Hello,

We sell garden machines to homeowners and want a robotic lawn mower for lawns of up to 600 m². It should work unattended inside a buried boundary wire, go over the whole lawn within two days, and run two hours per charge from an 18 V battery. We plan 50,000 a year. Parts and assembly, without the dock, should cost no more than 120 euros. Processes and suppliers are your choice.

The gardens have slopes of up to 35 %, narrow gates and low shrubs, so please stay within 620 mm long, 400 mm wide and 260 mm high. Owners carry the mower down steps, so 9 kg is the limit. They want to set the cut anywhere from 25 to 50 mm without tools. It stays out all season in sun and rain and gets hosed down: IP45.

It will meet trees, toys and feet. A bump must harm neither side. The blades must stop within two seconds when someone lifts the mower, tips it or hits an emergency stop. It has to pass EN 50636-2-107.

Our dock is finished. Its charging head is 60 mm wide and 20 mm high and enters the mower's nose on the centre line. On top it has two sprung contacts, 32 mm apart, which touch at 87 mm above the ground and press up with 3 N each. It supplies 20.5 V and up to 3 A.

Regards,
Product management, garden

## Design

**What 600 m² and a 35 % slope ask for**

A 180 mm swath at 0.31 m/s sweeps 0.18 × 0.31 × 3,600 = 200 m² an hour. Random travel needs perhaps three times the lawn's area, so 1,800 m² or nine hours of mowing. Nine hours at 3.5 A take 32 Ah, which the dock's 3 A returns in 11 hours. If the threefold holds, these 20 hours fit into two days. A 240 mm disc isn't needed for the area. It would load the battery more and bring the blades closer to the sides.

I plan for 8 kg, or 78 N. On 35 % (19.3°) the slope takes 78 × 0.33 = 26 N and rolling in grass about 9 N, so the drive must push with 35 N.

**Two driven wheels, two casters**

Four driven wheels would climb better, but they scrub the turf in every turn and add two gearmotors to a 120 euro budget. I drive two 200 mm rear wheels and let two 70 mm casters follow at the nose. The cutter sits between them, 157 mm ahead of the axle. The battery lies behind the axle, where it loads the driven wheels.

Each wheel needs 35 / 2 × 0.1 = 1.75 N m. A bought 18 V brushless gearmotor with a 169:1 planetary gearbox gives 2.5 N m at 30 rpm. I estimate that the rear wheels carry three quarters of the weight. They then need a grip of 35 / (0.75 × 78 × 0.94) = 0.64, so the tread has 24 lugs.

The wheel's middle stands 30 mm outside its ball bearing. With 29 N on each wheel and, at worst, the whole 26 N of a cross slope pushing sideways at one tyre, the 12 mm axle bends with 29 × 0.03 + 26 × 0.1 = 3.5 N m, which is less than 30 MPa even across its 9 mm flats. Bearing, lip seal and gearbox must share one axis, so their seats are bored in one chucking in a die-cast zinc flange. A plastic flange would creep under the pressed bearing.

**A cutter that does little harm**

A rigid steel bar of 180 × 30 × 2.5 mm would hold about 12 J at 2,800 rpm. I use three loose blades of 2.4 g on a plastic disc. Each holds 0.5 J and swings back when it hits something. The tips run at 293 rad/s × 0.09 m = 26 m/s. A 50 W brushless motor drives the disc directly, with no gearbox or belt.

The blade circle ends about 85 mm inside the skirt. Two side guards and a comb behind the cutter reach down to 34 mm above the ground to keep toes out.

**Setting the height through a sealed wall**

Raising the whole chassis on its wheels would move the dock contacts away from 87 mm. A motorised lift costs another drive. So only the cutter moves: its motor stands in a cup that slides in an acetal sleeve, and a hand knob turns a helix that lifts the cup by a pin. The range is 20 to 60 mm in nine settings.

The pin pulls 28 mm off centre, and the sleeve guides at least 32 mm of the cup. It would jam only at a friction above 32 / (2 × 28) = 0.57. The helix rises 51 mm per turn, too steep to hold by friction. Cutter and bellows press down with about 12 N, which gives 12 × 0.051 / 2π = 0.1 N m. A leaf spring in notches holds an estimated 0.35 N m.

**Keeping the hose out**

The circuit boards sit in a tub with a lid. A 3.8 mm silicone cord in a 3 mm groove is squeezed by a fifth under sixteen screws. A bellows closes the cutter's opening, O-rings close the caster sleeves, contacts and knob shaft, and a membrane vent evens out the pressure. The battery has its own bay with a gasketed hatch.

**Feeling a bump, a lift and a hand**

A fixed body with bumper switches needs several switches and openings in the sealed housing. I float the whole cover on four rubber posts instead. It moves 5 mm each way, and one magnet over a three-axis Hall sensor under the lid tells how far and which way it is pushed.

The caster stems drop 8 mm when the nose is lifted, and magnets on them report it through closed caps. A tilt sensor covers tipping. The stop button works two separate Hall channels that brake all three motors without the processor. Its spring gives 1.07 N/mm × 11 mm = 12 N when pressed, which needs about 9 N at the button's front and 17 N at its rear. Only the START key clears these stops.

**Materials and processes at 50,000 a year**

This volume pays for steel moulds, so the rigid plastic pieces are injection moulded. The cover, lid, knob and stop button are ASA, coloured through, because it stands sunlight without paint. The tub, drive wheels, motor cup, blade shield and disc are glass-filled polypropylene: stiff, unharmed by wet grass, and cheaper than glass-filled nylon. Large walls are 3.5 mm thick and drafted. The tub needs one slide per side for the gearmotor sockets. Only running surfaces and the zinc flange's seats are machined afterwards. Flat gaskets are die cut, and the caster stems are bent from 8 mm stainless rod.

**Leads**

The main board lies flat over the axle with its plugs along the edges. Leads from the nose run along the tub walls. The blade motor's leads rise through slots and end in a loop with slack for the 40 mm of travel.

**Building and servicing it**

Bellows, sleeve and cutter go into the tub first, then drives, casters, contacts and boards. The lid is built up separately with knob, button and posts. It goes straight down at the lowest cut, because the ramp then begins beside the lift pin. Wheels follow, then the cover is pressed onto its posts. Guards, shield, disc and battery go in from below.

The owner changes a blade with one 3 mm hexagon key. The battery is behind four screws, and the cover pulls off its posts.

**Check against the brief**

- Lawn of 600 m² in two days: to be tested. It depends on the threefold overlap and on the running time per charge.
- Boundary wire: to be tested. Its sensing board lies in the nose.
- Two hours per charge: missed at the running current of 3.5 A, with 4 / 3.5 = 1.1 hours. The 18 V, 4 Ah pack holds 72 Wh, which allows 36 W on average. The blade motor at full load gives 0.15 × 293 = 44 W alone, so only a lawn kept short will reach two hours. Before release, the pack must grow to at least 2 × 3.5 = 7 Ah, for instance with ten 3.5 Ah cells.
- Slope of 35 %: torque met, 2.5 against 1.75 N m. Grip on wet grass is to be tested.
- Size: met. 560 × 360 × about 233 mm, within 620 × 400 × 260 mm; 565 long and 363 wide with the cover pushed over.
- Mass: met, 8 kg against 9 kg.
- Cut of 25 to 50 mm: met, 20 to 60 mm in steps of about 5 mm.
- IP45: to be tested.
- Dock: met. The contacts lie 32 mm apart at 87 mm, behind an opening at least 68 mm wide and 42 mm high. The sprung contacts' 6 N can't lift the nose, which carries about 20 N, and the charging circuit takes 20.5 V and 3 A.
- Blades stopped in two seconds: to be tested for the stop button, a lifted nose and tipping. Missed when only the tail is raised: this looks like a slope until the nose touches the ground at about 15° and the casters begin to drop, when the axle is already about 270 × sin 15° = 70 mm up. Before release, the driven wheels must get lift sensing too that stops the blades, and this adds cost. Both drives are screwed rigidly into sealed sockets, so it has to be worked out how an unloaded wheel can drop far enough to be sensed, and how the socket stays tight when it does. The model doesn't have this sensing yet.
- EN 50636-2-107: missed until a raised tail stops the blades; the rest is to be tested.
- Bumps: to be tested. I estimate that the cover clears the treads by only about 1 mm at full float. Tolerances and the posts' sag must be worked out against this; if they use it up, the wheel arches must be widened.
- Cost of 120 euros: not costed. All parts and assembly must be priced, with the larger pack and the lift sensing. Two drives, a hand knob, unpainted ASA and polypropylene serve it.

One point stays open: the centred disc leaves 90 mm uncut along a wall. Product management must say whether the whole lawn includes this strip; moving the disc sideways would narrow it but not close it, as the blades must stay clear of feet.

design.py (build123d, millimetres) builds the pieces and their assembly, and ends with product, the parts list, where each made piece names the folder of its shop programs. Its other words: bodies: what moves as one, the first standing still; joins: how the copies of a body hold; joints: a tree, each at 0 in the pose drawn; holds_by: the pair that keeps a setting, or hand, or load; lifted: off the floor for this move; stops: copies that meet at the end of a range; couples: gears, screws, belts and cables; followers: pushed along until they touch; rolls: how it runs on the floor; springs: their two ends; cables: drawn only; order: each copy with the way it comes from, and how far; show: about six seconds of the product at work; comes_out: pulls right out; along: threaded on before the wire is fixed; bends: pressed aside as the other moves; yearly: how many are made in a year; spec: the ratings, loads, sizes and flows of such a product; turn: leaves its place by turning; drives: what moves each axis; tools: tool points with their payload; unit: two parts of one bought reducer or screw. Part 1 of 3:

FILE: design.py
"""Robotic lawn mower for 600 m2: a sealed chassis on two driven wheels and two casters, under a floating cover.

The origin is on the ground under the rear axle. The nose points to -x, and the mower's left side to -y.
"""
import math
from functools import cache

from build123d import *


def tan(degrees):
    return math.tan(math.radians(degrees))


def polar(r, degrees, centre=(0, 0)):
    return centre[0] + r * math.cos(math.radians(degrees)), centre[1] + r * math.sin(math.radians(degrees))


WALL = 3.5  # large mouldings
COVE, SMALL_COVE, ROOT = WALL / 2, 1, 0.8  # inside corners: between large walls, between thin ones, and at ribs and bosses
SEAM = 0.3  # between pieces of the cover
SIDES = (-1, 1)
PILOT, CLEAR, BOSS = 3.1, 4.3, 8  # for 3.9 mm thread-forming screws
SMALL_PILOT, SMALL_CLEAR, SMALL_BOSS = 2.3, 3.2, 6.2  # for 2.9 mm ones
PCB = 1.6

# Floating cover. Plans are half outlines (x, y) from tail to nose.
BELT_Z, SHELL_DRAFT, SHOULDER_R = 70, 6, 17
SHELL_PLAN = [(146, 0), (142, 55), (127, 105), (86, 137), (20, 150), (-50, 159), (-115, 165), (-180, 169), (-235, 171), (-268, 168), (-297, 159), (-323, 143), (-344, 121), (-361, 88), (-370, 45), (-372, 0)]
CROWN_X, CROWN_STEP = -440, 40
CROWN = [55, 102, 135, 155, 169, 181, 191, 200, 209, 216, 222, 226, 228, 227, 225, 222, 218, 213]  # height of the middle line, from the nose back
TRIM_RISE = [-12] * 8 + [-12, -10, -5, 0, 3.5, 6, 6.5, 6.5, 6, 6]  # of the rear trim over the shell, likewise
CREASE_PLAN = [(92, 0), (86, 48), (55, 80), (0, 92), (-60, 100), (-130, 109), (-178, 111), (-235, 101), (-284, 84), (-318, 63), (-333, 34), (-337, 0)]  # round the raised middle of the hood
CREASE_STEP, CREASE_WIDTH = 2, 7
WELL_PLAN = [(25, 0), (18, 24), (-20, 36), (-100, 40), (-180, 36), (-218, 22), (-226, 0)]
CAMBER, CAMBER_Y = 10, 135  # the hood falls so far at that distance from the middle
FLANK_Z, FLANK_DRAFT = 200, 2
FLANK_PLAN = [(71, 0), (69, 35), (63, 66), (55, 91), (42, 108), (16, 118), (-24, 126), (-74, 135.5), (-136, 143.5), (-196, 150.5), (-236, 154), (-272, 155), (-305, 152), (-360, 141), (-410, 90), (-425, 0)]
VALLEY_X, VALLEY_Z, VALLEY_RISE, VALLEY_R, LEDGE_ANGLE = -265, 100, 0.2, 9, 50  # where each flank meets its ledge
SHELL_HEM = [(-117, BELT_Z), (-114, 135), (-105, 157), (-89, 176), (-68, 188), (-35, 196)]
TAB_Z = SHELL_HEM[-1][1]
SCOOP_AT, SCOOP_TILT = (-270, 140, 150.5), (-3, -16)  # a point of the scoop's floor; its roll and pitch
SCOOP_FLOOR = [(58, 1), (44, -7), (22, -10), (-10, -12), (-38, -14), (-50, -13), (-49, -6), (-34, 3), (-14, 11), (8, 11), (34, 7)]
SCOOP_MOUTH = [(66, 0), (50, -19), (24, -25), (-10, -27), (-42, -28), (-59, -22), (-54, -3), (-35, 4.5), (-14, 12.5), (8, 12.5), (35, 8.5)]
SCOOP_DEPTH, SCOOP_PLATE = 16, 1.5
RECESS_PLAN = [(54, 0), (51, 31), (43, 48), (28, 60), (6, 67), (-35, 72), (-100, 75), (-172, 72), (-205, 67), (-222, 62), (-237, 53), (-249, 39), (-257, 27), (-267, 20.5), (-288, 15.5), (-307, 11), (-314, 7), (-316, 0)]
BOWL = [(54, 0, 231), (51, 31, 231), (43, 48, 230), (28, 60, 229), (6, 67, 227), (-35, 72, 223), (-100, 75, 213), (-160, 73, 200), (-205, 67, 190), (-235, 55, 184), (-256, 35, 179), (-270, 0, 177)]
THROAT = [(37, 0, 212), (36, 24, 212), (31, 40, 212), (20, 50, 212), (2, 56, 211), (-36, 61, 208), (-100, 64, 198), (-156, 63, 186), (-190, 60, 179), (-205, 50, 175), (-209, 30, 175), (-209, 0, 175)]
LIP = [(-400, 124), (-262, 160), (-215, 170), (-160, 175), (-100, 181), (-36, 187), (20, 190), (100, 190)]  # lower edge of the surround
TONGUE = {160: [(-300, 12), (-198, 23)], 195: [(-300, 7), (-222, 15)]}
FLANGE_GAP, FLANGE_T = 0.9, 2.5
NAME_PLATE, PLATE_GATE = [(-296, 7.5), (-222, 14)], 0.4  # the plate ends so much short at the rear, for its gate's vestige
SURROUND_SCREWS = [(x, s * y, z) for x, y, z in ((-5, 76, 208), (-150, 81, 185), (-280, 25, 156)) for s in SIDES]
SKIRT_Z, SKIRT_DRAFT = 29, 7
SKIRT_PLAN = [(10, 0), (0, 90), (-30, 152), (-95, 172), (-170, 176), (-236, 178), (-280, 174), (-313, 160), (-339, 139), (-356, 120), (-373, 90), (-381, 62), (-383.5, 30), (-384, 0)]
RAMP_Z = (37, 60)  # the sunken ledge at each front corner
SKIRT_SIDE = [(-292, 20), (-248, BELT_Z), (-103, BELT_Z), (-92, 20)]
FRAME = [(86, 36), (63, 60), (47, 112)]  # (y, z) of the nose frame
WINDOW = [(39, 61), (34, 103)]
HAUNCH = {38: [(-386, 68), (-352, 106)], BELT_Z: [(-377, 54), (-350, 88)]}  # blends the frame into each ledge
HEEL_X, HEEL_Y, HEEL_Z = -117, 171.5, 78  # the skirt's rear end flares over the foot of each arch
SKIRT_COVES = [(-215, 170, 66), (-256, 171, 56), (-316, 136, 66), (-372, 52, 82), (-373, 69, 49)]  # its inside corners under the ledges and behind the frame
SHELL_GATE, GATE_POCKET = (-231, 171), (10, 4, 0.7)  # the skirt's ledge is sunk under the shell's gate: length, width, depth
SKIRT_SCREWS = [(x, s * y) for x, y in ((-230, 161), (-165, 159)) for s in SIDES]
FRAME_SCREWS = [(-351, s * 28) for s in SIDES]
TAIL_DRAFT, TAIL_R = 9.5, 11
TAIL_PLAN = [(154, 0), (148, 55), (130, 106), (88, 143), (20, 159), (-28, 149), (-60, 100), (-72, 0)]
SHUT_OFF = 3.5  # the lean of edges at which the halves of a mould shut on each other
TAIL_HEM, HANDLE_NOTCH_Y, HANDLE_NOTCH_Z = [(116, 157), (122, 110)], 66, 165  # the notch leaves 33 mm for fingers, and its sides end the tail's float on the handle
ARCH = [(-124, 60), (-122.5, 105), (-120, 139), (-112, 163), (-98, 183), (-80, 196), (-58, 204), (-18, 210.5), (15, 213.5), (41, 212.5), (61, 204), (80, 188), (112, 151)]
ARCH_OPENING = [(-112.5, BELT_Z + SEAM), (-110, 108), (-106, 136), (-99, 157), (-87, 174), (-71, 186), (-51, 195), (-15, 202.5), (15, 205.5), (38, 204.5), (55, 197), (71, 183), (95, TAIL_HEM[0][1])]
ARCH_Y = 168.5
TAB_ANGLES = (0, -22, 22, -80, 80)
TRIM_SCREWS = [(79, 0)] + [(x, s * y) for x, y in ((66, 88), (14, 125)) for s in SIDES]
HOOD_RIBS = [(-228, 74, 112), (-175, 82, 149), (-125, 85, 143), (-85, 85, 137), (-45, 83, 130)]  # x, and from y to y
FLOAT = 5
POSTS, POST_TURNS = [(x, s * 80, z) for x, z in ((-246, 137.5), (24, 164)) for s in SIDES], (90, 90, 0, 0)  # and how their clamps lie
POST_HEIGHT, POST_BALL, POST_SPIGOT, POST_FLANGE = 32, 14, 6.8, (22, 3)
POST_CLAMP_T, POST_SCREW_R = 2.5, 17
POST_SCREWS = [(*polar(s * POST_SCREW_R, turn, (x, y)), z) for (x, y, z), turn in zip(POSTS, POST_TURNS) for s in SIDES]
BUMPS, BUMP_TUBE, BUMP_GUSSET = [(-272, s * 50) for s in SIDES], 14, (27, 147, 180)  # two tubes end the cover's float at the nose; their gussets' reach, foot and top
BUMP_AT = BUMPS[0]  # this one holds the collision magnet
MAGNET_D, MAGNET_T, MAGNET_SEAT = 8, 3, 8.2

# Chassis
LID_Z = 134  # the joint between tub and lid
TUB_NOSE, TUB_TAIL, TUB_Y, TUB_R, TUB_DRAFT = -310, 110, 108, 26, 2
FLOOR_Z, KEEL_Z, KEEL_X = 88, 66, -48  # the floor over the cutter, and the lower one behind it
RIM, RIM_T = 6, 5.5
SEAL_D, SEAL_GROOVE, SEAL_OUT = 3.8, (4.6, 3), 1.7  # the cord lies so far outside the wall
LID_SCREWS = [(x, s * y) for x, y in ((TUB_NOSE - 10, 42), (-309.5, 107.5), (-262, 118), (-185, 118), (-112, 118), (-48, 118), (62, 118), (TUB_TAIL + 10, 24)) for s in SIDES]
HANDLE_X, HANDLE_Y, HANDLE_BAR, HANDLE_DEEP, HANDLE_ROUND = 174, 63, 18, 18, 3
BAY, BAY_R, BAY_TOP = (26, 98, -50, 66), 5, 112  # with a pocket beside the pack for its lead
BATTERY, FOAM = (68, 95, 42), (30, 50, 3, 4)  # the pad: length, width, thickness, corner
PACK_PLUG_AT, PACK_PLUG, PACK_PLUG_Z = (62, 57), (6, 14, 28), 96  # it passes through the bay's roof, with room for a finger before and behind it
HATCH_SCREWS = [(x, y) for x in (36, 86) for y in (BAY[2] - 11, BAY[3] + 11)]
HATCH_PLAN, GASKET_W, GASKET_T, GASKET_GAP = (18, 106, BAY[2] - 19, BAY[3] + 19), 6, 3, 2
USB_AT, USB_D, USB_MOUTH, VENT_AT, VENT_D, PORT_HEAD = (62, -86), 20, 16, (32, -86), 12, 3
RING_CORD, RING_SEAT = 1.5, 1.15  # the small O-rings, and the depth of their seats
CONTACT_AT, CONTACT_W, CONTACT_T = [(-294, s * 16) for s in SIDES], 12, 0.76
CONTACT_REACH, CONTACT_RAMP, CONTACT_BEND, CONTACT_R = 36, 14, 40, 3
MAIN_PLAN, MAIN_Z, MAIN_HOLE = (-64, 100, -70, 70), 126, 18  # the battery's lead comes up through the hole
MAIN_SCREWS = [(x, s * y) for x, y in ((-59, 65), (-59, 21), (34, 42), (92, 42)) for s in SIDES]
WIRE_PLAN, WIRE_Z, WIRE_SCREWS = (-303, -281, -66, 66), 108, [(-290, s * 36) for s in SIDES]
# Plugs, each with its header: ways, pitch, width, height, and whether the lead leaves sideways
PLUGS = {"Motor plug": (8, 2.5, 5.8, 10, False), "Charge plug": (2, 3.96, 8.5, 13, False), "Battery plug": (3, 3.96, 8.5, 13, False), "Blade plug": (4, 3.96, 8.5, 13, False),
         "Rain plug": (2, 2, 4.5, 8, False), "Hall plug": (3, 2, 4.5, 8, False), "Signal plug": (4, 2, 4.5, 8, False), "Blade Hall plug": (5, 2, 4.5, 8, False), "Keypad plug": (11, 2, 4.5, 8, False),
         "Hall side plug": (3, 2, 9, 4.8, True), "Bump side plug": (4, 2, 9, 4.8, True), "Wire side plug": (4, 2, 9, 4.8, True), "Keypad side plug": (11, 2, 9, 4.8, True)}
MAIN_PLUGS = {"left motor": ("Motor plug", -56, -42, 0), "blade motor": ("Blade plug", -56, -7, 0), "blade hall": ("Blade Hall plug", -56, 10.5, 0), "right motor": ("Motor plug", -56, 42, 0),
              "battery": ("Battery plug", 44, 57, 0), "charge": ("Charge plug", -14, 63, 90), "left lift": ("Hall plug", -38, -64, 90), "right lift": ("Hall plug", -38, 64, 90),
              "bump": ("Signal plug", -22, -64, 90), "wire": ("Signal plug", -5, -64, 90), "usb": ("Signal plug", 62, -64, 90), "rain": ("Rain plug", 12, -64, 90), "keypad": ("Keypad plug", 94, 18, 0)}
HALL_PLUG, WIRE_PLUG, KEY_PLUG = (32, 0), (-286, -18), (-1, 18)
HALL_PLAN, HALL_Z, HALL_SCREW, HALL_PIN = (-4, 37, -8, 8), 127, 17, 24  # from its sensor

# Console
DECK_PLAN, DECK_Z = (-218, 104, -103, 103), 164
PLINTH_PLAN, PLINTH_Z, PLINTH_SLOPE = (-150, -45, -54, 54), 190, 13  # the keypad's slope, highest at its rear edge
KEYPAD_X, KEYPAD_SIZE, KEYPAD_R, FILM = -80, (56, 84), 6, 0.2
KEYS, LAMPS = [(-90, y) for y in (-24, 0, 24)], [(-64, y) for y in (-27, -9, 9, 27)]  # under the film
KEY_PLAN, KEY_Z = (-104, 4, -40, 40), 164.4
KEY_SCREWS = [(x, s * 35) for x in (-78, -26) for s in SIDES]
RAIN_AT, RAIN_D, RAIN_LENGTH = [(-182, -50), (-193, -41)], 4, 13
STOP_X, STOP_DECK_Z, STOP_LIFT, STOP_FLANGE = -11, 176.5, 4.5, (2.4, 2.2)  # the flange, so wide and thick, rests so far over the deck
STOP_ARM, STOP_ARM_Y, STOP_ARM_T, STOP_PIN, STOP_TURN = 62, 29, 3, 4, 2.8  # the button swings on two pins so far behind its middle, which sinks 3 mm
STOP_BASE = [(-28, 38.5), (-27, 39.5), (25, 37.5), (28, 34)]  # half outlines about STOP_X
STOP_TOP = [(-18, 27), (-12, 34), (14, 29.5), (20, 24)]
STOP_SKIRT, STOP_HEIGHT, STOP_SLOPE = 9, 35.5, 7
STOP_MAGNETS, STOP_MAGNET, STOP_SCREWS = [(0, s * 21) for s in SIDES], (10, 5), [(x, s * 49) for x in (-15, 55) for s in SIDES]
STOP_DRAINS, STOP_DRAIN = (5, 35), (10, 3)  # notches in the foot of the frame's sides let rain out: their places, width and height
STOP_SPRING = dict(wire=1.1, outer=15.5, active_coils=4, free_length=27, fitted_length=19)

# Cutter and height adjustment; heights in the cutter are measured from the blades
SPINDLE = (-157, 0)
CUT_HEIGHT, CUT_TRAVEL, KNOB_TURN = 20, 40, 288  # 20 to 60 mm; the pointer stands at the first tick
KNOB_SEAT_Z, KNOB_Z, KNOB_HEIGHT, KNOB_R, KNOB_LOBES = 172.5, 175.5, 23, 33.5, 6
RING_R, RING_T, TICKS = 41.5, 2.5, 9
HEIGHT_STEPS = [KNOB_TURN * k / (TICKS - 1) for k in range(TICKS)]
POINTER, KNOB_KEYS = [(-28, 0), (-20, -4), (-20, 4)], {0: 11, 120: 8, 240: 8}  # the hub's notches by angle and width: the knob goes on one way only
RING_PINS = [(0, s * 37.5) for s in SIDES]
HUB_DISC_Z, HUB_DISC_R, HUB_TOP = 178, 21, 184
DETENT_R, DETENT_ANGLE, DETENT_Z, DETENT_ARM, DETENT_SEAT = 21.5, 18, 163, 41, 7  # the leaf lies under the lid and bears on the helix, opposite the lift pin
DETENT_T, DETENT_W, DETENT_BEND, DETENT_HOLE, DETENT_SLOPES = 0.76, 10, 4.6, 3, (4, 40)
NOTCH_W, NOTCH_DEEP, NOTCH_FLANK = 6.8, 1.5, 35
KNOB_STOP_R, KNOB_FINGER = (15, 18.5), 16  # the finger's half angle
SHAFT_D, SHAFT_KEY = 16, (11, 4)  # the key's diameter, and its flat from the axis
HELIX_R, HELIX_LEDGE, HELIX_TOP, HELIX_START, HELIX_SPAN = 26.2, 32, 158.5, 7, 312  # at the lowest cut the ramp begins beside the lift pin, so the lid goes straight on
HELIX_MIDDLE, LEAD = 180 + HELIX_START + HELIX_SPAN / 2, 360 * CUT_TRAVEL / (KNOB_TURN - HELIX_START)
COLLAR_R, COLLAR_Z = 61, 104
BELLOWS_R, BELLOWS_FOLDS = (47, 58), 5
COLLAR_SCREWS, SHIELD_SCREWS = [22.5 + 45 * k for k in range(8)], [45 + 90 * k for k in range(4)]
COLLAR_SCREW_R, CLAMP_T = 71, 3
GUIDE_Z, GUIDE_PLAY, GUIDE_LEAD, GUIDE_RIBS, GUIDE_RUN_OUT = (83.5, 156), 0.2, (0.7, 2), range(15, 360, 30), 1.5
CUP_R, CUP_Z, CUP_TOP, CUP_WALL = 41, 22.5, 98, 2.5
LIFT_PIN_Z, LIFT_PIN_D, LIFT_PIN_LENGTH, LIFT_PIN_R, LIFT_BOSS = 92.5, 5, 24, 27.5, 9
SHIELD_R, SHIELD_Z, SHIELD_SCREW_R = 97, 21.5, 29
GUARD_R, GUARD_Z, GUARD_SCREWS = (89, 101, 135), 34, [polar(95, s * 22) for s in SIDES]
MOTOR_D, MOTOR_LENGTH, MOTOR_PCD, SPINDLE_D = 42, 50, 35, 8  # the gearboxes have the same face
MOTOR_BOLTS = [polar(MOTOR_PCD / 2, a) for a in range(0, 360, 90)]
FACE_GASKET, FACE_GAP = (41.6, 25.4, 3.2, 0.5), 0.42  # outside, bore, holes, thickness; and as squeezed
HUB_R, HUB_Z, HUB_LENGTH, HUB_SCREW_R = 16, 5, 10, 10.5
DISC_R, PIVOT_R, BLADES = 76, 68, 3
BLADE_T, BLADE_W, BLADE_REACH, BLADE_TAIL, BLADE_BEVEL = 0.61, 18, 21.5, 13.5, 15
PIVOT_D, PIVOT_SHOULDER, PIVOT_THREAD, PIVOT_HEAD, PIVOT_SOCKET = 5.4, 1.2, 6, (9, 2.8), (3, 2)
PIVOT_RELIEF, BLADE_HOLE, BLADE_CORNER = (3.1, 1.1), PIVOT_D + 0.3, 1
INSERT_FLATS, INSERT_LENGTH, INSERT_THREAD, INSERT_GROOVE = 7, 8.5, 7.5, (5.6, 3, 5)  # the groove: its diameter, from and to

# Drive wheels; z in their pieces is the distance from the mower's middle
AXLE_Z, WHEEL_R, LUGS, SPOKES, WHEEL_ANGLE = 100, 100, 24, 5, 38
RIM_R, WHEEL_IN, WHEEL_OUT, WEB_Z = 85, 139, 176, 157
CAP_OUT, CAP_FIELD, CAP_R, INSET_R, SNAP_R = 180, 171, 81.2, 84.2, 29
CAP_BEVEL, CAP_FLAT = 0.8, 0.5  # the cap's back edge clears the inset's inside corner, and a flat on its rim leaves room for the gate's vestige
STAR_TOP, STAR_FOOT = (17, 69, 4.2), (25, 77, 9.5)  # radius between the spokes, their length and half width
INSET_PLAN = [(23, 16.5), (62, 13.5), (58, 24.5), (24, 30.5)]  # beside a spoke
SOCKET_Y, SOCKET_R, FLANGE_SCREWS = 120, 23.4, [(a * 26, b * 19) for a in SIDES for b in SIDES]
SOCKET_SEAT, SOCKET_LEAD = (SOCKET_R + 1.4, 4.4), (1.5, 20)  # the O-ring's seat: radius and depth; its lead-in: length and angle
AXLE_PLAY = 0.02  # the axle is 12 f7, and slides through its bearing
AXLE_D, AXLE_FLATS, AXLE_SHOULDER, BEARING_Z, GEARBOX_D = 12, 9, 141, 125, 42
GEAR_RATIO, FLANGE_SEATS = 169, (10.496, 10.98)  # radii that grip the bearing 6801 and the seal 12 x 22 x 7
FLANGE_PILOT = (12.505, 2.2)  # radius and depth of the seat for the gearbox's 25 h7 boss
AXLE_NECK = WEB_Z + WALL - 0.15  # the washer squeezes the hub so far, then seats on steel

# Casters
CASTERS = [(-290, s * 82) for s in SIDES]
CASTER_R, CASTER_W, TRAIL, STEM_D, STEM_TOP, STEM_BEND, DROP = 35, 24, 20, 8, 121.5, 10, 8
STEM_PATH = [(0, 0, STEM_TOP), (0, 0, 76), (0, 25, 68), (TRAIL, 25, CASTER_R), (TRAIL, -14.6, CASTER_R)]
SLEEVE_TOP, BUSH_D, BUSH_FLANGE, BUSH_BARB, CLIP_T, WASHER_T = 108, 12, 1.5, 2.5, 1, 1.6
BUSH_ROOM = 0.3  # between the barbs and the sleeve's top
STEM_CAP_Z, STEM_RING_Z, STEM_RING_R = 101.5, 104.4, (8.72, 10.28)  # the cap's O-ring lies between these radii
HALLS = CASTERS + [BUMP_AT]


def outline(points, plane=Plane.XY, corner=0):
    """A polygon on a plane, with rounded corners if asked."""
    face = Face(Wire.make_polygon(points))
    return plane * (face.fillet_2d(corner, face.vertices()) if corner else face)


def section(points):
    """The half section (r, z) of a round piece."""
    return outline(points, Plane.XZ)


def coved(half, radius, *corners):
    """A half section with those of its corners (r, z) rounded."""
    return half.fillet_2d(radius, [v for v in half.vertices() if any(math.dist((v.X, v.Z), p) < 0.001 for p in corners)])


def peg(x, y, d, z0, z1, draft=0.5):
    """A boss or core pin, d across at z0, that narrows toward z1."""
    plane, high = Plane((x, y, z0), z_dir=(0, 0, z1 - z0)), abs(z1 - z0)
    return Solid.make_cone(d / 2, d / 2 - high * tan(draft), high, plane) if draft else Solid.make_cylinder(d / 2, high, plane)


def pad(x0, x1, y0, y1, r, z0, z1, draft=1, inset=0):
    """A block with round corners, of that size at z0, that narrows toward z1."""
    rims = [(z0, inset), (z1, inset + abs(z1 - z0) * tan(draft))]
    return Solid.make_loft([outline([(x0 + i, y0 + i), (x1 - i, y0 + i), (x1 - i, y1 - i), (x0 + i, y1 - i)], Plane.XY.offset(z), r and r - i).outer_wire() for z, i in rims], True)


def rib(a, b, thick, z0, z1, draft=0.5):
    """A rib from a to b, that thick at z0."""
    run = Vector(*b) - Vector(*a)
    return Pos(*a) * Rot(Z=math.degrees(math.atan2(run.Y, run.X))) * pad(0, run.length, -thick / 2, thick / 2, 0, z0, z1, draft)


def gusset(r, *levels):
    """A web that stands out along +x from radius r; each level is its height, reach and thickness."""
    return Solid.make_loft([outline([(r, -t / 2), (reach, -t / 2), (reach, t / 2), (r, t / 2)], Plane.XY.offset(z)).outer_wire() for z, reach, t in levels], True)


def edges_at(shape, z):
    """Its edges that lie at that height."""
    return shape.edges().filter_by(lambda edge: edge.length > 0.001 and all(abs((edge @ t).Z - z) < 0.001 for t in (0, 0.4, 1)))


def roots(shape, z, way=1):
    """The inside corners in which walls, ribs and bosses rise from its level face at z; way = -1: hang from it."""
    faces = shape.faces()
    level = {edge for face in faces if face.normal_at().Z * way > 0.999 for edge in face.edges()}
    rising = {edge for face in faces if (face.center().Z - z) * way > 0.1 for edge in face.edges()}
    return edges_at(shape, z).filter_by(lambda edge: edge in level and edge in rising)


def across(profile, reach=250):
    """A side view (x, z), drawn right across the mower."""
    return Solid.extrude(outline(profile, Plane.XZ.offset(reach)), (0, 2 * reach, 0))


def both_halves(half):
    return [(p[0], -p[1], *p[2:]) for p in half] + list(half[-2:0:-1])


def loop(points):
    """A smooth closed curve through the points, in halves or quarters."""
    count = len(points)
    spots = [Vector(*points[k % count]) for k in range(count + 1)]
    way = lambda k: ((spots[(k + 1) % count] - spots[(k - 1) % count]) * 8 - spots[(k + 2) % count] + spots[(k - 2) % count]) / 12
    cuts = [count * k // 4 for k in range(5)] if count > 40 else [0, count // 2, count]
    return Wire([Edge.make_spline(spots[a:b + 1], [way(a), way(b)], parameters=list(range(b - a + 1)), scale=False) for a, b in zip(cuts, cuts[1:])])


def skin(*bands):
    """A solid lofted band by band; each band is a list of rims and begins with the last rim of the one before."""
    faces = [face for band in bands for face in Shell.make_loft(band, len(band) == 2).faces()]
    return Solid(Shell(faces + [Face(bands[0][0]), Face(bands[-1][-1])]))


def inward(points, inset):
    """The points of a clockwise outline, moved inward."""
    ways = [Vector(b[1] - a[1], a[0] - b[0]).normalized() for a, b in zip(points[-1:] + points[:-1], points[1:] + points[:1])]
    return [tuple(Vector(*p) + way * inset) for p, way in zip(points, ways)]


def stations(plan, count=64):
    """Places at even steps round a plan, each with the way that points inward."""
    line = Edge.make_spline([Vector(*p) for p in both_halves(plan)], periodic=True)
    return [(line @ (k / count), (line % (k / count)).cross(Vector(0, 0, 1))) for k in range(count)]


def ring(plan, z, inset=0, count=64, rise=0):
    """A plan as a smooth closed curve at height z; rise tips it up toward the tail."""
    return loop([(p.X, p.Y, z + rise * p.X) for p in (spot + way * inset for spot, way in stations(plan, count))])


def walls(plan, z, draft, inset=0, span=(15, 250), count=64):
    """The solid that has this plan at height z and leans in by draft."""
    return Solid.make_loft([ring(plan, level, inset + (level - z) * tan(draft), count) for level in span], True)


def mirrored(shape):
    return [shape, shape.mirror(Plane.XZ)]


def eased(table, x):
    """A smooth value from a table along the crown."""
    k, t = divmod((x - CROWN_X) / CROWN_STEP, 1)
    a, b, c, d = (table[min(max(int(k) + i, 0), len(table) - 1)] for i in (-1, 0, 1, 2))
    return b + t * (c - a + t * (2 * a - 5 * b + 4 * c - d + t * (3 * (b - c) + d - a))) / 2


# ---- Floating cover ----

def height(x, y, sunk=0, trim=False, stepped=False):
    """Of the hood, or of the face that lies so far under it; stepped: outside the crease, which fades toward both ends."""
    slope, out = (eased(CROWN, x + 5) - eased(CROWN, x - 5)) / 10, abs(y) / CAMBER_Y
    step = CREASE_STEP * math.sin(math.pi * min(max((x + 335) / 375, 0), 1) ** 0.7) ** 2
    camber = CAMBER * (0.7 if trim else 1)
    return eased(CROWN, x) + trim * eased(TRIM_RISE, x) - camber * out ** 2.5 - stepped * step - sunk * math.hypot(1, slope, 2.5 * camber / CAMBER_Y * out ** 1.5)


@cache
def hood(sunk=0):
    """All that lies under the middle of the hood."""
    rows = []
    for x in range(-340, 101, 40):
        points = [Vector(x, y, height(x, y, sunk)) for y in range(-100, 101, 25)]
        rows.append(Wire([Edge.make_spline(points, parameters=list(range(9))), *Wire.make_polygon([points[-1], (x, 100, 100), (x, -100, 100), points[0]], close=False).edges()]))
    return Solid.make_loft(rows)


def dome(inset, trim=False):
    """Leaning walls, a round shoulder and the cambered hood; a well closes it where the middle is cut away later."""
    plan, draft, radius = (TAIL_PLAN, TAIL_DRAFT, TAIL_R) if trim else (SHELL_PLAN, SHELL_DRAFT, SHOULDER_R)
    lean, shoulder = math.radians(draft), []
    for spot, way in stations(plan):
        top = lambda s: height((spot + way * s).X, (spot + way * s).Y, 0, trim, not trim)
        s = radius
        for _ in range(6):  # the centre of the round that touches wall and hood
            slope = (top(s) - top(s - 6)) / 6
            z = top(s - 3) + 3 * slope - radius * math.hypot(1, slope)
            s = (z - BELT_Z) * tan(draft) + radius / math.cos(lean)
        turns = [lean + (math.pi / 2 - math.atan(slope) - lean) * k / 4 for k in range(5)]
        shoulder.append([spot + way * (s - (radius - inset) * math.cos(a)) + Vector(0, 0, z + (radius - inset) * math.sin(a)) for a in turns])
    rounds = list(zip(*shoulder))

    def field(outer, inner, stepped):
        return [loop([(p.X, p.Y, height(p.X, p.Y, inset, trim, stepped)) for p in (a + (b - a) * (k / 3) for a, b in zip(outer, inner))]) for k in range(4)]

    well = [spot * 0.3 + Vector(10, 0) for spot, _ in stations(plan)] if trim else [spot for spot, _ in stations(WELL_PLAN)]
    if trim:
        fields = [field(rounds[-1], well, False)]
    else:
        foot, brow = [[spot + way * s for spot, way in stations(CREASE_PLAN)] for s in (-CREASE_WIDTH / 2, CREASE_WIDTH / 2)]
        outer, inner = field(rounds[-1], foot, True), field(brow, well, False)
        fields = [outer, [outer[-1], inner[0]], inner]
    rims = [loop(points) for points in rounds[:-1]] + [fields[0][0]]
    floor = loop([(x, y, 170 - inset) for x, y, _ in inward([(p.X, p.Y) for p in well], 4 - inset)])
    return skin([ring(plan, 15 - inset, inset - (BELT_Z - 15 + inset) * tan(draft)), rims[0]], rims, *fields, [fields[-1][-1], floor])


def flank(inset):
    return walls(FLANK_PLAN, FLANK_Z, FLANK_DRAFT, inset, (40, 260), 96)


def waist(inset):
    """What the scalloped flanks leave of the shell: a ledge, a round valley, the flank and its softened brow, all round the tail."""
    rows, ledge, lean, brow = [], math.radians(LEDGE_ANGLE), math.radians(FLANK_DRAFT), max(5 - inset, 0.8)
    for spot, way in stations(FLANK_PLAN, 96):
        wall = lambda z: inset + (z - FLANK_Z) * tan(FLANK_DRAFT)
        past = spot.X - VALLEY_X
        z, r = VALLEY_Z + VALLEY_RISE * (past + math.hypot(past, 20)) / 2 + 3, VALLEY_R + inset
        valley = [(wall(z) - r + r * math.cos(a), z - r * math.sin(a)) for a in (math.pi / 2 - ledge, (math.pi / 2 - ledge + lean) / 2, lean)]
        z = max(height(spot.X, spot.Y, inset, stepped=True), 135) - brow * 0.95
        edge = [(wall(z) + brow * (1 - math.cos(a)), z + brow * math.sin(a)) for a in (0, 0.5, 1)]
        toe = (valley[0][0] - 32, valley[0][1] - 32 * math.tan(ledge))
        cut = [(toe[0], 5), toe, *valley, *edge, (edge[-1][0] + 10, edge[-1][1] + 7), (edge[-1][0] + 10, 260)]
        rows.append([spot + way * s + Vector(0, 0, z) for s, z in cut])
    rims = [loop(points) for points in zip(*rows)]
    return skin(rims[0:2], rims[1:3], rims[2:5], rims[4:6], rims[5:8], rims[7:9], rims[8:10])


def scoop_place(side):
    x, y, z = SCOOP_AT
    return Pos(x, side * y, z) * Rot(Y=SCOOP_TILT[1]) * Rot(X=side * SCOOP_TILT[0])


def scoops(inset):
    rims = [loop([(x, y, z) for x, y, _ in inward(points, -inset)]) for points, z in ((SCOOP_FLOOR, -inset), (SCOOP_MOUTH, SCOOP_DEPTH))]
    return mirrored(scoop_place(1) * Solid.make_loft(rims, True))


@cache
def shell_body(inset=0):
    return ((dome(inset) & waist(inset)) - scoops(inset)).solid()


def under_shell(lift=0):
    return across([(-450, -20), (-450, BELT_Z + lift), *[(x - lift, z + lift) for x, z in SHELL_HEM], (250, TAB_Z + lift), (250, -20)])


def frame_block(inset=0):
    """The nose frame, as seen from the front."""
    half = [(y - inset * 1.2, z) for y, z in FRAME[:2]] + [(FRAME[2][0] - inset * 0.75, FRAME[2][1] - inset)]
    face = outline([(half[0][0], 10), *half, *[(-y, z) for y, z in half[::-1]], (-half[0][0], 10)], Plane.YZ.offset(-400))
    return Solid.extrude(face.fillet_2d(9 - inset, face.vertices().group_by(Axis.Z)[-1]), (60, 0, 0))


def recess(inset):
    return walls(RECESS_PLAN, 200, 0.8, inset, (130, 250), 96)


def make_top_shell():
    sockets, (reach, foot, top) = [peg(x, y, POST_BALL + 4.2, z + 62, z + POST_HEIGHT - POST_BALL + 2) for x, y, z in POSTS], BUMP_GUSSET
    with BuildPart() as fittings:  # they hang from the inside
        add([peg(x, y, BOSS + 1, BELT_Z + 60, BELT_Z) for x, y in SKIRT_SCREWS] + [peg(x, y, BOSS + 0.5, 145, FRAME[2][1]) for x, y in FRAME_SCREWS])
        add([peg(x, y, SMALL_BOSS + 0.3, z + 16, z) for x, y, z in SURROUND_SCREWS])
        add(sockets)
        add([peg(*at, BUMP_TUBE + 0.6, top, LID_Z + WALL + 2) for at in BUMPS])
        add([Pos(*at) * Rot(Z=a) * gusset(5, (foot, BUMP_TUBE / 2 - 0.4, 1.8), (top, reach, 2.5)) for at in BUMPS for a in range(0, 360, 90)])
        add([rib((x, s * y0), (x, s * y1), 2.2, height(x, y0), height(x, y1) - 17) for x, y0, y1 in HOOD_RIBS for s in SIDES])
        add([peg(x, y, PILOT, BELT_Z, BELT_Z + 60, 0) for x, y in SKIRT_SCREWS] + [peg(x, y, PILOT, FRAME[2][1], 145, 0) for x, y in FRAME_SCREWS], mode=Mode.SUBTRACT)
        add([peg(x, y, SMALL_PILOT, z, z + 16, 0) for x, y, z in SURROUND_SCREWS], mode=Mode.SUBTRACT)
        for x, y, z in POSTS:  # a socket grips the post's ball behind a bead, and a shoulder rests on it
            r = POST_BALL / 2
            with Locations((x, y, z)):
                add(Solid.revolve(section([(0, 19), (r + 0.8, 19), (r - 0.45, 21.5), (r - 0.45, 22), (r - 0.2, 23), (r - 0.2, 26.5), (r - 1.4, 29.2), (r - 1.7, 63), (0, 63)]), 360, Axis.Z), mode=Mode.SUBTRACT)
        add([peg(*BUMP_AT, MAGNET_SEAT, LID_Z, LID_Z + WALL + 2 + MAGNET_T, 0)] + [peg(*at, MAGNET_D - 1.2, LID_Z, top + 1) for at in BUMPS], mode=Mode.SUBTRACT)
    with BuildPart() as shell:
        add(shell_body())
        add([under_shell() - sockets, recess(0)], mode=Mode.SUBTRACT)  # the rear sockets hang below the hem
        add(frame_block(-SEAM), mode=Mode.SUBTRACT)
        add(shell_body(WALL) - fittings.part, mode=Mode.SUBTRACT)
        add([rib(polar(-10, a, at), polar(5, a, at), 12, TAB_Z, TAB_Z + WALL, 2) - peg(*at, CLEAR, TAB_Z, TAB_Z + WALL, 0) for at, a in zip(TRIM_SCREWS, TAB_ANGLES)])
    return shell.part


def make_scoop_insert(side):
    with BuildPart() as insert:
        extrude(Face(loop([(x, side * y, 0) for x, y, _ in inward(SCOOP_FLOOR, SEAM)])), SCOOP_PLATE, (0, 0, 1))
    return insert.part


def make_left_scoop_insert():
    return make_scoop_insert(-1)


def make_right_scoop_insert():
    return make_scoop_insert(1)


@cache
def skirt_body(inset=0):
    """The leaning band, with its sunken corners, high sides, nose frame and chin."""
    low, high = RAMP_Z
    ramp = Solid.make_loft([ring(SHELL_PLAN, z, i) for z, i in ((10, -17 + inset), (low - 2 - inset * 0.4, -16 + inset), (high - inset * 0.4, 5.5 + inset), (BELT_Z - 0.5 - inset, 6.1 + inset))], True)
    (x0, z0), (x1, z1), (x2, _), _ = SKIRT_SIDE
    side = across([(x0 + 1.3 * inset, z0 - 8), (x0 + 1.3 * inset, z0), (x1 + 0.45 * inset, z1 - inset), (x2 + 40, z1 - inset), (x2 + 40, z0 - 8)])
    haunch = Solid.make_loft([Wire.make_polygon([(x + inset, y - inset, z - inset) for x, y in (a, b, (-335, b[1]), (-335, 45), (a[0], 45))]) for z, (a, b) in HAUNCH.items()], True)
    band = walls(SKIRT_PLAN, SKIRT_Z, SKIRT_DRAFT, inset, (20, 125)) & (ramp + side + frame_block(inset) + mirrored(haunch))
    chin = Solid.make_loft([outline([(x + inset, inset - y), (-370, inset - y), (-370, y - inset), (x + inset, y - inset)], Plane.XY.offset(z)).outer_wire()
                            for x, y, z in ((-386, 36, 20), (-385.5, 34, 35), (-378, 27, 54))], True)
    return (band + chin).solid()


def under_skirt(lift=0):
    (x0, z0), (x1, z1) = SKIRT_SIDE[2:]
    foot, head = (x1 + (x0 - x1) * (z - z1) / (z0 - z1) for z in (SKIRT_Z, 150))  # the rear edge leans on up the heel, clear of the wheel
    return across([(-450, -20), (-450, SKIRT_Z + lift), (foot, SKIRT_Z + lift), (head, 150), (250, 150), (250, -20)])


def window():
    """The opening for the dock's charging head."""
    rims = [outline([(s * (y + grow), z + up * grow) for s, up, (y, z) in ((1, -1, WINDOW[0]), (1, 1, WINDOW[1]), (-1, 1, WINDOW[1]), (-1, -1, WINDOW[0]))], Plane.YZ.offset(x), 7 + grow).outer_wire()
            for x, grow in ((-430, 2), (-366, 0))]
    return Solid.make_loft(rims, True)


def make_skirt():
    top, back, room = FRAME[2][1], ARCH_Y + SEAM, skirt_body(WALL)
    heel = [Wire.make_polygon([(HEEL_X - lead, inner, z), (HEEL_X, outer, z), (-90, outer, z), (-90, inner, z)])
            for z, inner, outer, lead in ((25, back - 3, HEEL_Y + 0.7, 24), (BELT_Z, back - 3, HEEL_Y, 12), (BELT_Z + SEAM, back, HEEL_Y, 2), (HEEL_Z - 4, back + 0.1, HEEL_Y - 0.1, 1.5), (HEEL_Z, back + 0.2, back + 1, 0.5))]
    with BuildPart() as skirt:
        add([skirt_body(), *mirrored(Solid.make_loft(heel, True))])
        add(room.fillet(COVE, [min(room.edges(), key=lambda edge: (edge.center() - Vector(x, s * y, z)).length) for x, y, z in SKIRT_COVES for s in SIDES]), mode=Mode.SUBTRACT)
        add([under_skirt(), walls(SHELL_PLAN, BELT_Z, 0, 13, (45, 125))], mode=Mode.SUBTRACT)
        add(window(), mode=Mode.SUBTRACT)
        add([peg(x, y, 13, BELT_Z, BELT_Z - WALL, 2) for x, y in SKIRT_SCREWS])
        add([pad(x - 12, x + 6, y - 7, y + 7, 3, top, top - WALL, 2) for x, y in FRAME_SCREWS])
        add([peg(x, y, CLEAR, BELT_Z, BELT_Z - WALL, 0) for x, y in SKIRT_SCREWS] + [peg(x, y, CLEAR, top, top - WALL, 0) for x, y in FRAME_SCREWS], mode=Mode.SUBTRACT)
        long, wide, deep = GATE_POCKET
        add(Pos(*SHELL_GATE) * pad(-long / 2, long / 2, 0.4 - wide, 0.4, 1, BELT_Z, BELT_Z - deep, 5), mode=Mode.SUBTRACT)
    return skirt.part


def arches(inset):
    """The two wheel arches, each with a rounded lip; they swell a little toward the body."""
    def rim(y, lean, grow):
        points = [Vector(x, y - lean * (z - BELT_Z), z) for x, z, _ in inward([(-20, -200)] + ARCH + [(200, 50)], inset - grow)[1:-1]]
        points[0] = Vector(ARCH[0][0] + inset - grow, y + lean * 10, BELT_Z - 10)
        heel = Vector(points[-1].X + 2, points[0].Y, points[0].Z)
        return Wire([Edge.make_spline(points, parameters=[0, 4.5, 8, 10.5, 13, 15.2, 17.5, 21.5, 24.8, 27.4, 29.6, 32.1, 37]), Edge.make_line(points[-1], heel), Edge.make_line(heel, points[0])])
    r = 4.5 - inset
    lip = [rim(ARCH_Y - 4.5 + r * math.sin(a), tan(1), r * (math.cos(a) - 1)) for a in (0, math.pi / 4, math.pi / 2)]
    return mirrored(skin([rim(90, 0, 2.5), lip[0]], lip))


@cache
def trim_body(inset=0):
    """The raised tail and the arches, with the slope that runs down to the shell's edge."""
    slope = Solid.make_loft([ring(FLANK_PLAN, z - inset, i, 96, 0.155) for z, i in ((211.5, 6), (222.5, -34))], True)
    return (dome(inset, True) + arches(inset) - slope).solids().sort_by(Axis.Z)[0]


def under_trim(lift=0):
    arch = Edge.make_spline([Vector(x, 0, z + lift) for x, z in ARCH_OPENING])
    (x0, z0), (x1, z1) = TAIL_HEM
    rest = [(x0 + lift, z0), (x1 + lift, z1), (250, z1), (250, -20), (-200, -20), (-200, ARCH_OPENING[0][1])]
    rim = Wire([arch, *Wire.make_polygon([arch @ 1, *[(x, 0, z + lift) for x, z in rest], arch @ 0], close=False).edges()])
    wide = HANDLE_NOTCH_Y + (HANDLE_NOTCH_Z + 20) * tan(SHUT_OFF)
    notch = pad(94, 260, -wide, wide, 0, -20, HANDLE_NOTCH_Z + lift, SHUT_OFF, -lift)  # for the handle
    return [Solid.extrude(Pos(Y=-250) * Face(rim), (0, 500, 0)), notch]


def shell_room(gap):
    """What the shell takes up where the trim meets it."""
    return walls(SHELL_PLAN, BELT_Z, SHELL_DRAFT, -gap, (30, 170)) & waist(-gap) & pad(-150, -112, -200, 200, 0, 40, 165, 0)


def make_rear_trim():
    with BuildPart() as bosses:
        add([peg(x, y, BOSS + 0.4, 240, TAB_Z + WALL) for x, y in TRIM_SCREWS])
        add([peg(x, y, PILOT, 240, TAB_Z + WALL, 0) for x, y in TRIM_SCREWS], mode=Mode.SUBTRACT)
    with BuildPart() as trim:
        add(trim_body())
        add(trim_body(WALL) - bosses.part, mode=Mode.SUBTRACT)
        for cut in [*under_trim(), flank(-SEAM - 0.1), shell_room(SEAM)]:
            add(cut, mode=Mode.SUBTRACT)
        add([peg(x, y, BOSS, TAB_Z + WALL + 9, TAB_Z + WALL) - peg(x, y, PILOT, TAB_Z + WALL + 9, TAB_Z + WALL, 0) for x, y in TRIM_SCREWS[3:]])  # these reach below the arches
        tail = TAIL_PLAN[0][0] - (HANDLE_NOTCH_Z - BELT_Z) * tan(TAIL_DRAFT)
        add(pad(tail - 2, tail + 0.25, -4.5, 4.5, 0, HANDLE_NOTCH_Z, HANDLE_NOTCH_Z + 2.6, 0))  # for the gate
    return trim.part


@cache
def funnel(inset=0):
    """The hollow of the recess, less the tongue that runs into it."""
    bowl, throat = [inward(both_halves(half), -inset * f) for half, f in ((BOWL, 0.7), (THROAT, 0.85))]
    rims = [[(x, y, 150) for x, y, _ in inward(throat, 3)], [(x, y, z - 0.9 * inset) for x, y, z in throat], [(x, y, z - 0.9 * inset) for x, y, z in bowl], [(x, y, 260) for x, y, _ in inward(bowl, -3)]]
    tongue = Solid.make_loft([Wire.make_polygon([(x0, inset - y0, z), (x1 - 1.2 * inset, inset - y1, z), (x1 - 1.2 * inset, y1 - inset, z), (x0, y0 - inset, z)]) for z, ((x0, y0), (x1, y1)) in TONGUE.items()], True)
    return Solid.make_loft([loop(rim) for rim in rims], True) - tongue


def under_surround(lift=0):
    return across([(-400, 0), *[(x, z + lift) for x, z in LIP], (100, 0)])


def plate_block(inset, short=0):
    (x0, y0), (x1, y1) = NAME_PLATE
    return Solid.extrude(outline([(x0 + inset, inset - y0), (x1 - inset - short, inset - y1), (x1 - inset - short, y1 - inset), (x0 + inset, y0 - inset)], Plane.XY.offset(140), 3 - inset), (0, 0, 60))


def make_surround():
    under = WALL + FLANGE_GAP  # its flange lies under the shell
    with BuildPart() as surround:
        add((recess(-5) & hood(under)) + (recess(SEAM) & hood()))
        add(funnel(), mode=Mode.SUBTRACT)
        add((recess(SEAM + 2.5) & hood(WALL)) + hood(under + FLANGE_T) - funnel(WALL), mode=Mode.SUBTRACT)
        add([under_surround(), pad(-340, RECESS_PLAN[-1][0] - 2.5, -30, 30, 0, 140, 160, 0)], mode=Mode.SUBTRACT)  # the flange ends square at the nose, at its full thickness
        add([peg(x, y, 13, z + 16, z - 2.5, 2) & hood(under + 0.4) for x, y, z in SURROUND_SCREWS])  # cups for the shell's bosses
        add([peg(x, y, 8, z + 16, z, 2) for x, y, z in SURROUND_SCREWS] + [peg(x, y, SMALL_CLEAR, z, z - 3, 0) for x, y, z in SURROUND_SCREWS], mode=Mode.SUBTRACT)
        add(plate_block(0) - hood(0.7), mode=Mode.SUBTRACT)
        rear = RECESS_PLAN[0][0] + 6
        add(pad(rear - 3, rear, -4, 4, 0, height(rear, 0, under + FLANGE_T), height(rear, 0, under + 0.2), 0))  # for the gate
    return surround.part


def make_name_plate():
    with BuildPart() as plate:
        add(plate_block(0.2, PLATE_GATE) & hood(-0.4))
        add(hood(0.65), mode=Mode.SUBTRACT)
    return plate.part


def make_cover_post():
    """A rubber stalk with a ball head; its foot is stretched over a spigot of the lid, and its flange is clamped."""
    r, centre, (flange, thick) = POST_BALL / 2, POST_HEIGHT - POST_BALL / 2, POST_FLANGE
    with BuildPart() as post:
        revolve(section([(0, 0), (flange / 2, 0), (flange / 2, thick), (8, thick), (5.5, 8), (4.5, 12), (4.5, centre), (0, centre)]), Axis.Z)
        with Locations((0, 0, centre)):
            Sphere(r)
        add(peg(0, 0, POST_SPIGOT - 0.3, 0, 7, 0), mode=Mode.SUBTRACT)
    return post.part


POST_SEAT = POST_FLANGE[1] - 0.4


def make_post_clamp():
    """It goes over the ball and squeezes the post's flange by an eighth."""
    r, top = POST_FLANGE[0] / 2 + 0.5, POST_SEAT + POST_CLAMP_T
    with BuildPart() as clamp:
        add([peg(0, 0, 2 * r + 4.4, 0, top, 1), pad(-POST_SCREW_R - 4, POST_SCREW_R + 4, -4, 4, 3, 0, POST_CLAMP_T)])
        revolve(section([(0, 0), (r, 0), (r - 0.05, POST_SEAT), (8.4, POST_SEAT), (8.5, top), (0, top)]), Axis.Z, mode=Mode.SUBTRACT)
        add([peg(s * POST_SCREW_R, 0, SMALL_CLEAR, 0, POST_CLAMP_T, 0) for s in SIDES], mode=Mode.SUBTRACT)
    return clamp.part


# ---- Chassis ----

def tub_pad(out, z0, z1, draft):
    """The tub's plan, grown by out."""
    return pad(TUB_NOSE, TUB_TAIL, -TUB_Y, TUB_Y, TUB_R, z0, z1, draft, -out)


@cache
def tub_body(inset=0):
    """Its corners are rounded with half the wall inside, and with one wall more outside."""
    top, floor, keel, hollow, full = LID_Z + 2 * bool(inset), FLOOR_Z + inset, KEEL_Z + inset, COVE + inset, COVE + WALL - inset
    head, foot = (KEEL_X - 6 + 0.8 * inset, floor), (KEEL_X + 0.8 * inset, keel)
    side = coved(coved(section([(-400, 150), (-400, floor), head, foot, (200, keel), (200, 150)]), hollow, head), full, foot)
    body = (tub_pad((top - LID_Z) * tan(TUB_DRAFT) - inset, top, KEEL_Z - 1, TUB_DRAFT) & Solid.extrude(Pos(Y=-150) * side, (0, 300, 0))).solid()
    body = body.fillet(full, edges_at(body, floor).sort_by(Axis.X)[:1])  # the round runs on from the nose, all round the bottom
    bay = pad(*BAY, BAY_R, KEEL_Z, BAY_TOP + inset, 1, -inset)
    return (body - bay.fillet(hollow, edges_at(bay, BAY_TOP + inset))).solid()


def socket_place(side):
    """Its z runs out along the axle."""
    return Pos(Z=AXLE_Z) * Rot(X=-90 * side)


def socket_bores():
    """The gearmotor's bore, the seat of its O-ring with a rounded lead-in (ISO 3601-2), and the flange's screw holes."""
    (seat, deep), (lead, angle) = SOCKET_SEAT, SOCKET_LEAD
    half = section([(0, 100), (SOCKET_R - 0.3, 100), (SOCKET_R, SOCKET_Y - deep), (seat, SOCKET_Y - deep), (seat, SOCKET_Y - lead), (seat + lead * tan(angle), SOCKET_Y), (0, SOCKET_Y)])
    return [Solid.revolve(coved(half, 1, (seat, SOCKET_Y - lead)), 360, Axis.Z)] + [peg(x, y, PILOT, SOCKET_Y, SOCKET_Y - 12, 0) for x, y in FLANGE_SCREWS]


def in_wall(x, y):
    """The nearest point within the tub's wall."""
    centre = Vector(min(max(x, TUB_NOSE + TUB_R), TUB_TAIL - TUB_R), min(max(y, TUB_R - TUB_Y), TUB_Y - TUB_R))
    return tuple(centre + (Vector(x, y) - centre).normalized() * (TUB_R - 2))[:2]

def pack_plug_block(grow, z0, z1):
    x, y = (size / 2 + grow for size in PACK_PLUG[:2])
    return pad(-x, x, -y, y, 0, z0, z1, 0)


def sealed_hole(x, y, d, z):
    """For a threaded part of that size, through a floor whose underside is at z, with the seat of its O-ring."""
    return peg(x, y, d + 0.2, z, z + WALL, 0) + peg(x, y, d + 4, z, z + RING_SEAT, 0)


def handle():
    """For carrying: a loop of open channel with round edges."""
    low, inner = LID_Z - HANDLE_DEEP, (TUB_TAIL - 30, HANDLE_X - HANDLE_BAR, HANDLE_BAR - HANDLE_Y, HANDLE_Y - HANDLE_BAR, 8)
    outer = (inner[0] - HANDLE_BAR, HANDLE_X, -HANDLE_Y, HANDLE_Y, 14)
    bar = (pad(*outer, LID_Z, low, 2) - pad(*inner, low, LID_Z, 2)).solid()
    bar = bar.fillet(HANDLE_ROUND, bar.edges().group_by(Axis.Z)[-1])
    channel = (pad(*outer, low, LID_Z - WALL, 1, 3.2) - pad(*inner, LID_Z, low, 1, -3)).solid()
    bar = (bar - channel.fillet(COVE, edges_at(channel, LID_Z - WALL))).solid()
    return bar.fillet(1, bar.edges().group_by(Axis.Z)[0]) & pad(TUB_TAIL - 2, 200, -100, 100, 0, low, LID_Z, 0)


def make_tub():
    floor, keel, (sx, _) = FLOOR_Z + WALL, KEEL_Z + WALL, SPINDLE
    collar_screws = [polar(COLLAR_SCREW_R, a, SPINDLE) for a in COLLAR_SCREWS]
    pillars = [(x, y, MAIN_Z) for x, y in MAIN_SCREWS if x < 0] + [(x + HALL_SCREW, y, HALL_Z) for x, y in HALLS]  # cored from below
    guard_screws = [(sx + y, s * x) for x, y in GUARD_SCREWS for s in SIDES]
    sockets = (tub_body() + [socket_place(s) * peg(0, 0, 2 * SOCKET_R + 7, TUB_Y - 4, SOCKET_Y, 1) for s in SIDES]).solid()
    with BuildPart() as tub:
        add([tub_body(), tub_pad(RIM, LID_Z, LID_Z - RIM_T, 2)])
        fillet(roots(tub.part, LID_Z - RIM_T, -1), COVE)
        add([sockets.fillet(COVE, sockets.edges().filter_by(lambda edge: edge.is_closed and abs(edge.center().Y) < TUB_Y)), handle()])
        # bosses for the lid, each tied to the wall
        add([peg(x, y, BOSS + 0.6, LID_Z, LID_Z - 14, 1) + rib((x, y), in_wall(x, y), 2.4, LID_Z - 1, LID_Z - 13) for x, y in LID_SCREWS])
        # and for the drive flanges, each tied to its socket
        add([socket_place(s) * (peg(x, y, BOSS + 0.4, TUB_Y - 4, SOCKET_Y, 1) + rib((x, y), (x / 2, y / 2), 3, TUB_Y - 4, SOCKET_Y)) for x, y in FLANGE_SCREWS for s in SIDES])
        add(tub_body(WALL), mode=Mode.SUBTRACT)
        fillet(roots(tub.part, keel), ROOT)
        add([socket_place(s) * bore for s in SIDES for bore in socket_bores()], mode=Mode.SUBTRACT)
        wide, deep = SEAL_GROOVE
        groove = (tub_pad(SEAL_OUT + wide / 2, LID_Z, LID_Z - deep, 1) - tub_pad(SEAL_OUT - wide / 2, LID_Z - deep, LID_Z, 1)).solid()
        add(groove.fillet(0.5, edges_at(groove, LID_Z - deep)), mode=Mode.SUBTRACT)
        # collar round the cutter, with its ribs
        add(peg(*SPINDLE, 2 * (COLLAR_R + WALL) + 1, floor - 1, COLLAR_Z, 1))
        fillet(roots(tub.part, floor).filter_by(lambda edge: edge.is_closed), COVE)
        add([rib(polar(COLLAR_R, a, SPINDLE), polar(98, a, SPINDLE), 2, floor - 1, floor + 8) for a in COLLAR_SCREWS + [180]])
        add([peg(x, y, SMALL_BOSS + 0.3, floor - 1, COLLAR_Z + 1) for x, y in collar_screws])
        for s, at in zip(SIDES, CASTERS):  # a sleeve, with a step for the O-ring and ribs for the cap to stand on
            add([peg(*at, 2 * STEM_RING_R[1] - 0.06, floor - 1, STEM_RING_Z - 1.4), peg(*at, 2 * STEM_RING_R[0] + 0.02, STEM_RING_Z - 1.4, SLEEVE_TOP)])
            add([rib(at, polar(length, s * a, at), 2, floor - 1, STEM_CAP_Z) for a, length in ((-45, 20), (-90, 20), (90, 22), (180, 16.5))])
        # a comb under the keel keeps toes out from behind; ribs stiffen the floors
        add([rib((KEEL_X + 6, y), (HATCH_PLAN[0] - 4, y), 3, KEEL_Z + 1, GUARD_Z) for y in range(-90, 91, 20)] + [rib((HATCH_PLAN[0] - 8, -96), (HATCH_PLAN[0] - 8, 96), 3, KEEL_Z + 1, GUARD_Z + 1)])
        fillet(roots(tub.part, KEEL_Z, -1), ROOT)
        add([rib((x, -TUB_Y + 4), (x, TUB_Y - 4), 2.4, z - 1, z + 8) for x, z in ((-243, floor), (-74, floor), (-30, keel), (-10, keel), (10, keel))])
        add([rib((KEEL_X - 2, y), (BAY[0] - 2, y), 2.4, keel - 1, keel + 7) for y in (-40, 0, 40)] + [rib((TUB_NOSE + 4, 0), (sx - 97, 0), 2.4, floor - 1, floor + 7)])
        # bosses for the boards, the guards and the hatch
        add([peg(x, y, SMALL_BOSS + 0.3, floor - 1, floor + 6) for x, y in guard_screws])
        add([peg(x, y, SMALL_BOSS + 2, floor - 1, z, 1.5) for x, y, z in pillars] + [peg(x, y, SMALL_BOSS + 0.3, BAY_TOP + 2, MAIN_Z, 1) for x, y in MAIN_SCREWS if x > 0])
        add([peg(x, y, SMALL_BOSS + 0.4, floor - 1, WIRE_Z, 1) for x, y in WIRE_SCREWS])
        add([rib((x + HALL_SCREW, y), (x + HALL_PIN + 2, y), 2.8, floor - 1, HALL_Z, 0.6) + peg(x + HALL_PIN, y, 2, HALL_Z - 1, HALL_Z + 2.5, 0) for x, y in HALLS])
        add([peg(x, y, BOSS + 0.3, keel - 1, keel + 10) for x, y in HATCH_SCREWS])
        add([rib((x - s, BATTERY[1] / 2 + 2), (x + s * 10, BATTERY[1] / 2 + 2), 2.8, BAY_TOP + 1, KEEL_Z + 5) for x, s in ((BAY[0], 1), (BAY[1], -1))])  # they part the pack from the pocket
        add([rib((x - 8, y + s * (CONTACT_W / 2 + 1.2)), (x + 8, y + s * (CONTACT_W / 2 + 1.2)), 2, FLOOR_Z, FLOOR_Z - 2) for x, y in CONTACT_AT for s in SIDES])
        holes = [peg(*SPINDLE, 2 * COLLAR_R + 0.6, FLOOR_Z, COLLAR_Z, 1), Pos(*PACK_PLUG_AT) * pack_plug_block(0.05, BAY_TOP - COVE, BAY_TOP + WALL)]
        holes += [peg(x, y, PILOT, LID_Z, LID_Z - 12, 0) for x, y in LID_SCREWS] + [peg(x, y, PILOT, KEEL_Z, keel + 8, 0) for x, y in HATCH_SCREWS]
        holes += [peg(x, y, SMALL_PILOT, COLLAR_Z + 1, floor, 0) for x, y in collar_screws] + [peg(x, y, SMALL_PILOT, WIRE_Z, floor, 0) for x, y in WIRE_SCREWS]
        holes += [peg(x, y, SMALL_PILOT, MAIN_Z, MAIN_Z - 10, 0) for x, y in MAIN_SCREWS] + [peg(x + HALL_SCREW, y, SMALL_PILOT, HALL_Z, HALL_Z - 10, 0) for x, y in HALLS]
        holes += [peg(x, y, 4.6, FLOOR_Z, z - 12, 1.5) for x, y, z in pillars]
        holes += [peg(x, y, BUSH_D, FLOOR_Z, SLEEVE_TOP, 0) for x, y in CASTERS]
        holes += [sealed_hole(x, y, 4, FLOOR_Z) for x, y in CONTACT_AT] + [sealed_hole(*USB_AT, USB_D, KEEL_Z), sealed_hole(*VENT_AT, VENT_D, KEEL_Z)]
        add(holes + [peg(x, y, SMALL_PILOT, FLOOR_Z, floor + 4, 0) for x, y in guard_screws], mode=Mode.SUBTRACT)
    return tub.part


def make_rim_seal():
    """A silicone cord, moulded as a loop; the lid squeezes it by a fifth."""
    path = outline([(TUB_NOSE - SEAL_OUT, -TUB_Y - SEAL_OUT), (TUB_TAIL + SEAL_OUT, -TUB_Y - SEAL_OUT), (TUB_TAIL + SEAL_OUT, TUB_Y + SEAL_OUT), (TUB_NOSE - SEAL_OUT, TUB_Y + SEAL_OUT)], corner=TUB_R + SEAL_OUT).outer_wire()
    with BuildPart() as seal:
        with BuildSketch(Plane(path @ 0, z_dir=path % 0)):
            Circle(SEAL_D / 2)
        sweep(path=path)
    return seal.part


def keypad_plane(sunk=0):
    return Plane((KEYPAD_X, 0, PLINTH_Z + (KEYPAD_X - PLINTH_PLAN[1]) * tan(PLINTH_SLOPE))).rotated((0, -PLINTH_SLOPE, 0)).offset(-sunk)


@cache
def lid_body(inset=0):
    """The raised deck with its console: knob seat, keypad slope and the stop button's platform."""
    base = DECK_Z - 6
    deck = pad(*DECK_PLAN, 24, LID_Z - 1 if inset else LID_Z, DECK_Z - inset, 3, inset)
    plinth = pad(*PLINTH_PLAN, 16, base, 195, 4, inset).split(keypad_plane(inset), Keep.BOTTOM)
    platform = pad(STOP_X - 50, STOP_X + STOP_ARM + 13, -57, 57, 8, base, STOP_DECK_Z - inset, 3, inset)
    seat = peg(*SPINDLE, 2 * (RING_R + 1.8 - inset), base, KNOB_SEAT_Z - inset, 5)
    deck = deck.fillet(COVE + WALL - inset, deck.edges().group_by(Axis.Z)[-1])
    if inset:
        plinth, platform, seat = (part.fillet(COVE, part.faces().sort_by(Axis.Z)[-1].edges()) for part in (plinth, platform, seat))
    else:
        plinth = plinth.chamfer(2, None, plinth.faces().sort_by(Axis.Z)[-1].edges()) - peg(*SPINDLE, 2 * RING_R + 1, 190, KNOB_SEAT_Z, 1)
    console = (deck + [platform, seat]).solid()
    return (console.fillet(COVE + inset / 2, roots(console, DECK_Z - inset)) + plinth).solid()


def sector(r0, r1, half_angle, z0, z1):
    """A piece of a ring, centred on +x."""
    return Rot(Z=-half_angle) * Solid.revolve(section([(r0, z0), (r1, z0), (r1 - 0.1, z1), (r0 + 0.1, z1)]), 2 * half_angle, Axis.Z)


DETENT = Pos(*SPINDLE) * Rot(Z=DETENT_ANGLE) * Pos(DETENT_R, -DETENT_ARM, DETENT_Z) * Rot(Z=90) * Rot(X=180)  # the leaf's screw hole


STOP = Pos(STOP_X, 0, STOP_DECK_Z)


def stop_pins(d, reach):
    """Along the button's hinge, which lies at z = 0."""
    return [Solid.make_cylinder(d / 2, reach, Plane((STOP_ARM, s * STOP_ARM_Y, 0), z_dir=(0, s, 0))) for s in SIDES]


def stop_bearings():
    """Two saddles, which the frame shuts, and a rest under each arm for a blow on the pressed button."""
    y, d, root = STOP_ARM_Y + STOP_ARM_T / 2 + 0.25, STOP_PIN + 0.3, STOP_BASE[-1][0]
    saddle = pad(STOP_ARM - 5.5, STOP_ARM + 5.5, y, y + 3.5, 0, -1, STOP_LIFT + STOP_FLANGE[1] - 0.1, 0.5)
    saddle -= [Pos(Z=STOP_LIFT) * stop_pins(d, 10)[1], pad(STOP_ARM - d / 2, STOP_ARM + d / 2, 0, 50, 0, STOP_LIFT, 10, 0)]
    rest = rib((root, STOP_ARM_Y - 4), (root, STOP_ARM_Y + 4), 2.4, -1, STOP_LIFT - (STOP_ARM - root + 3) * tan(STOP_TURN))
    return mirrored(saddle) + mirrored(rest)
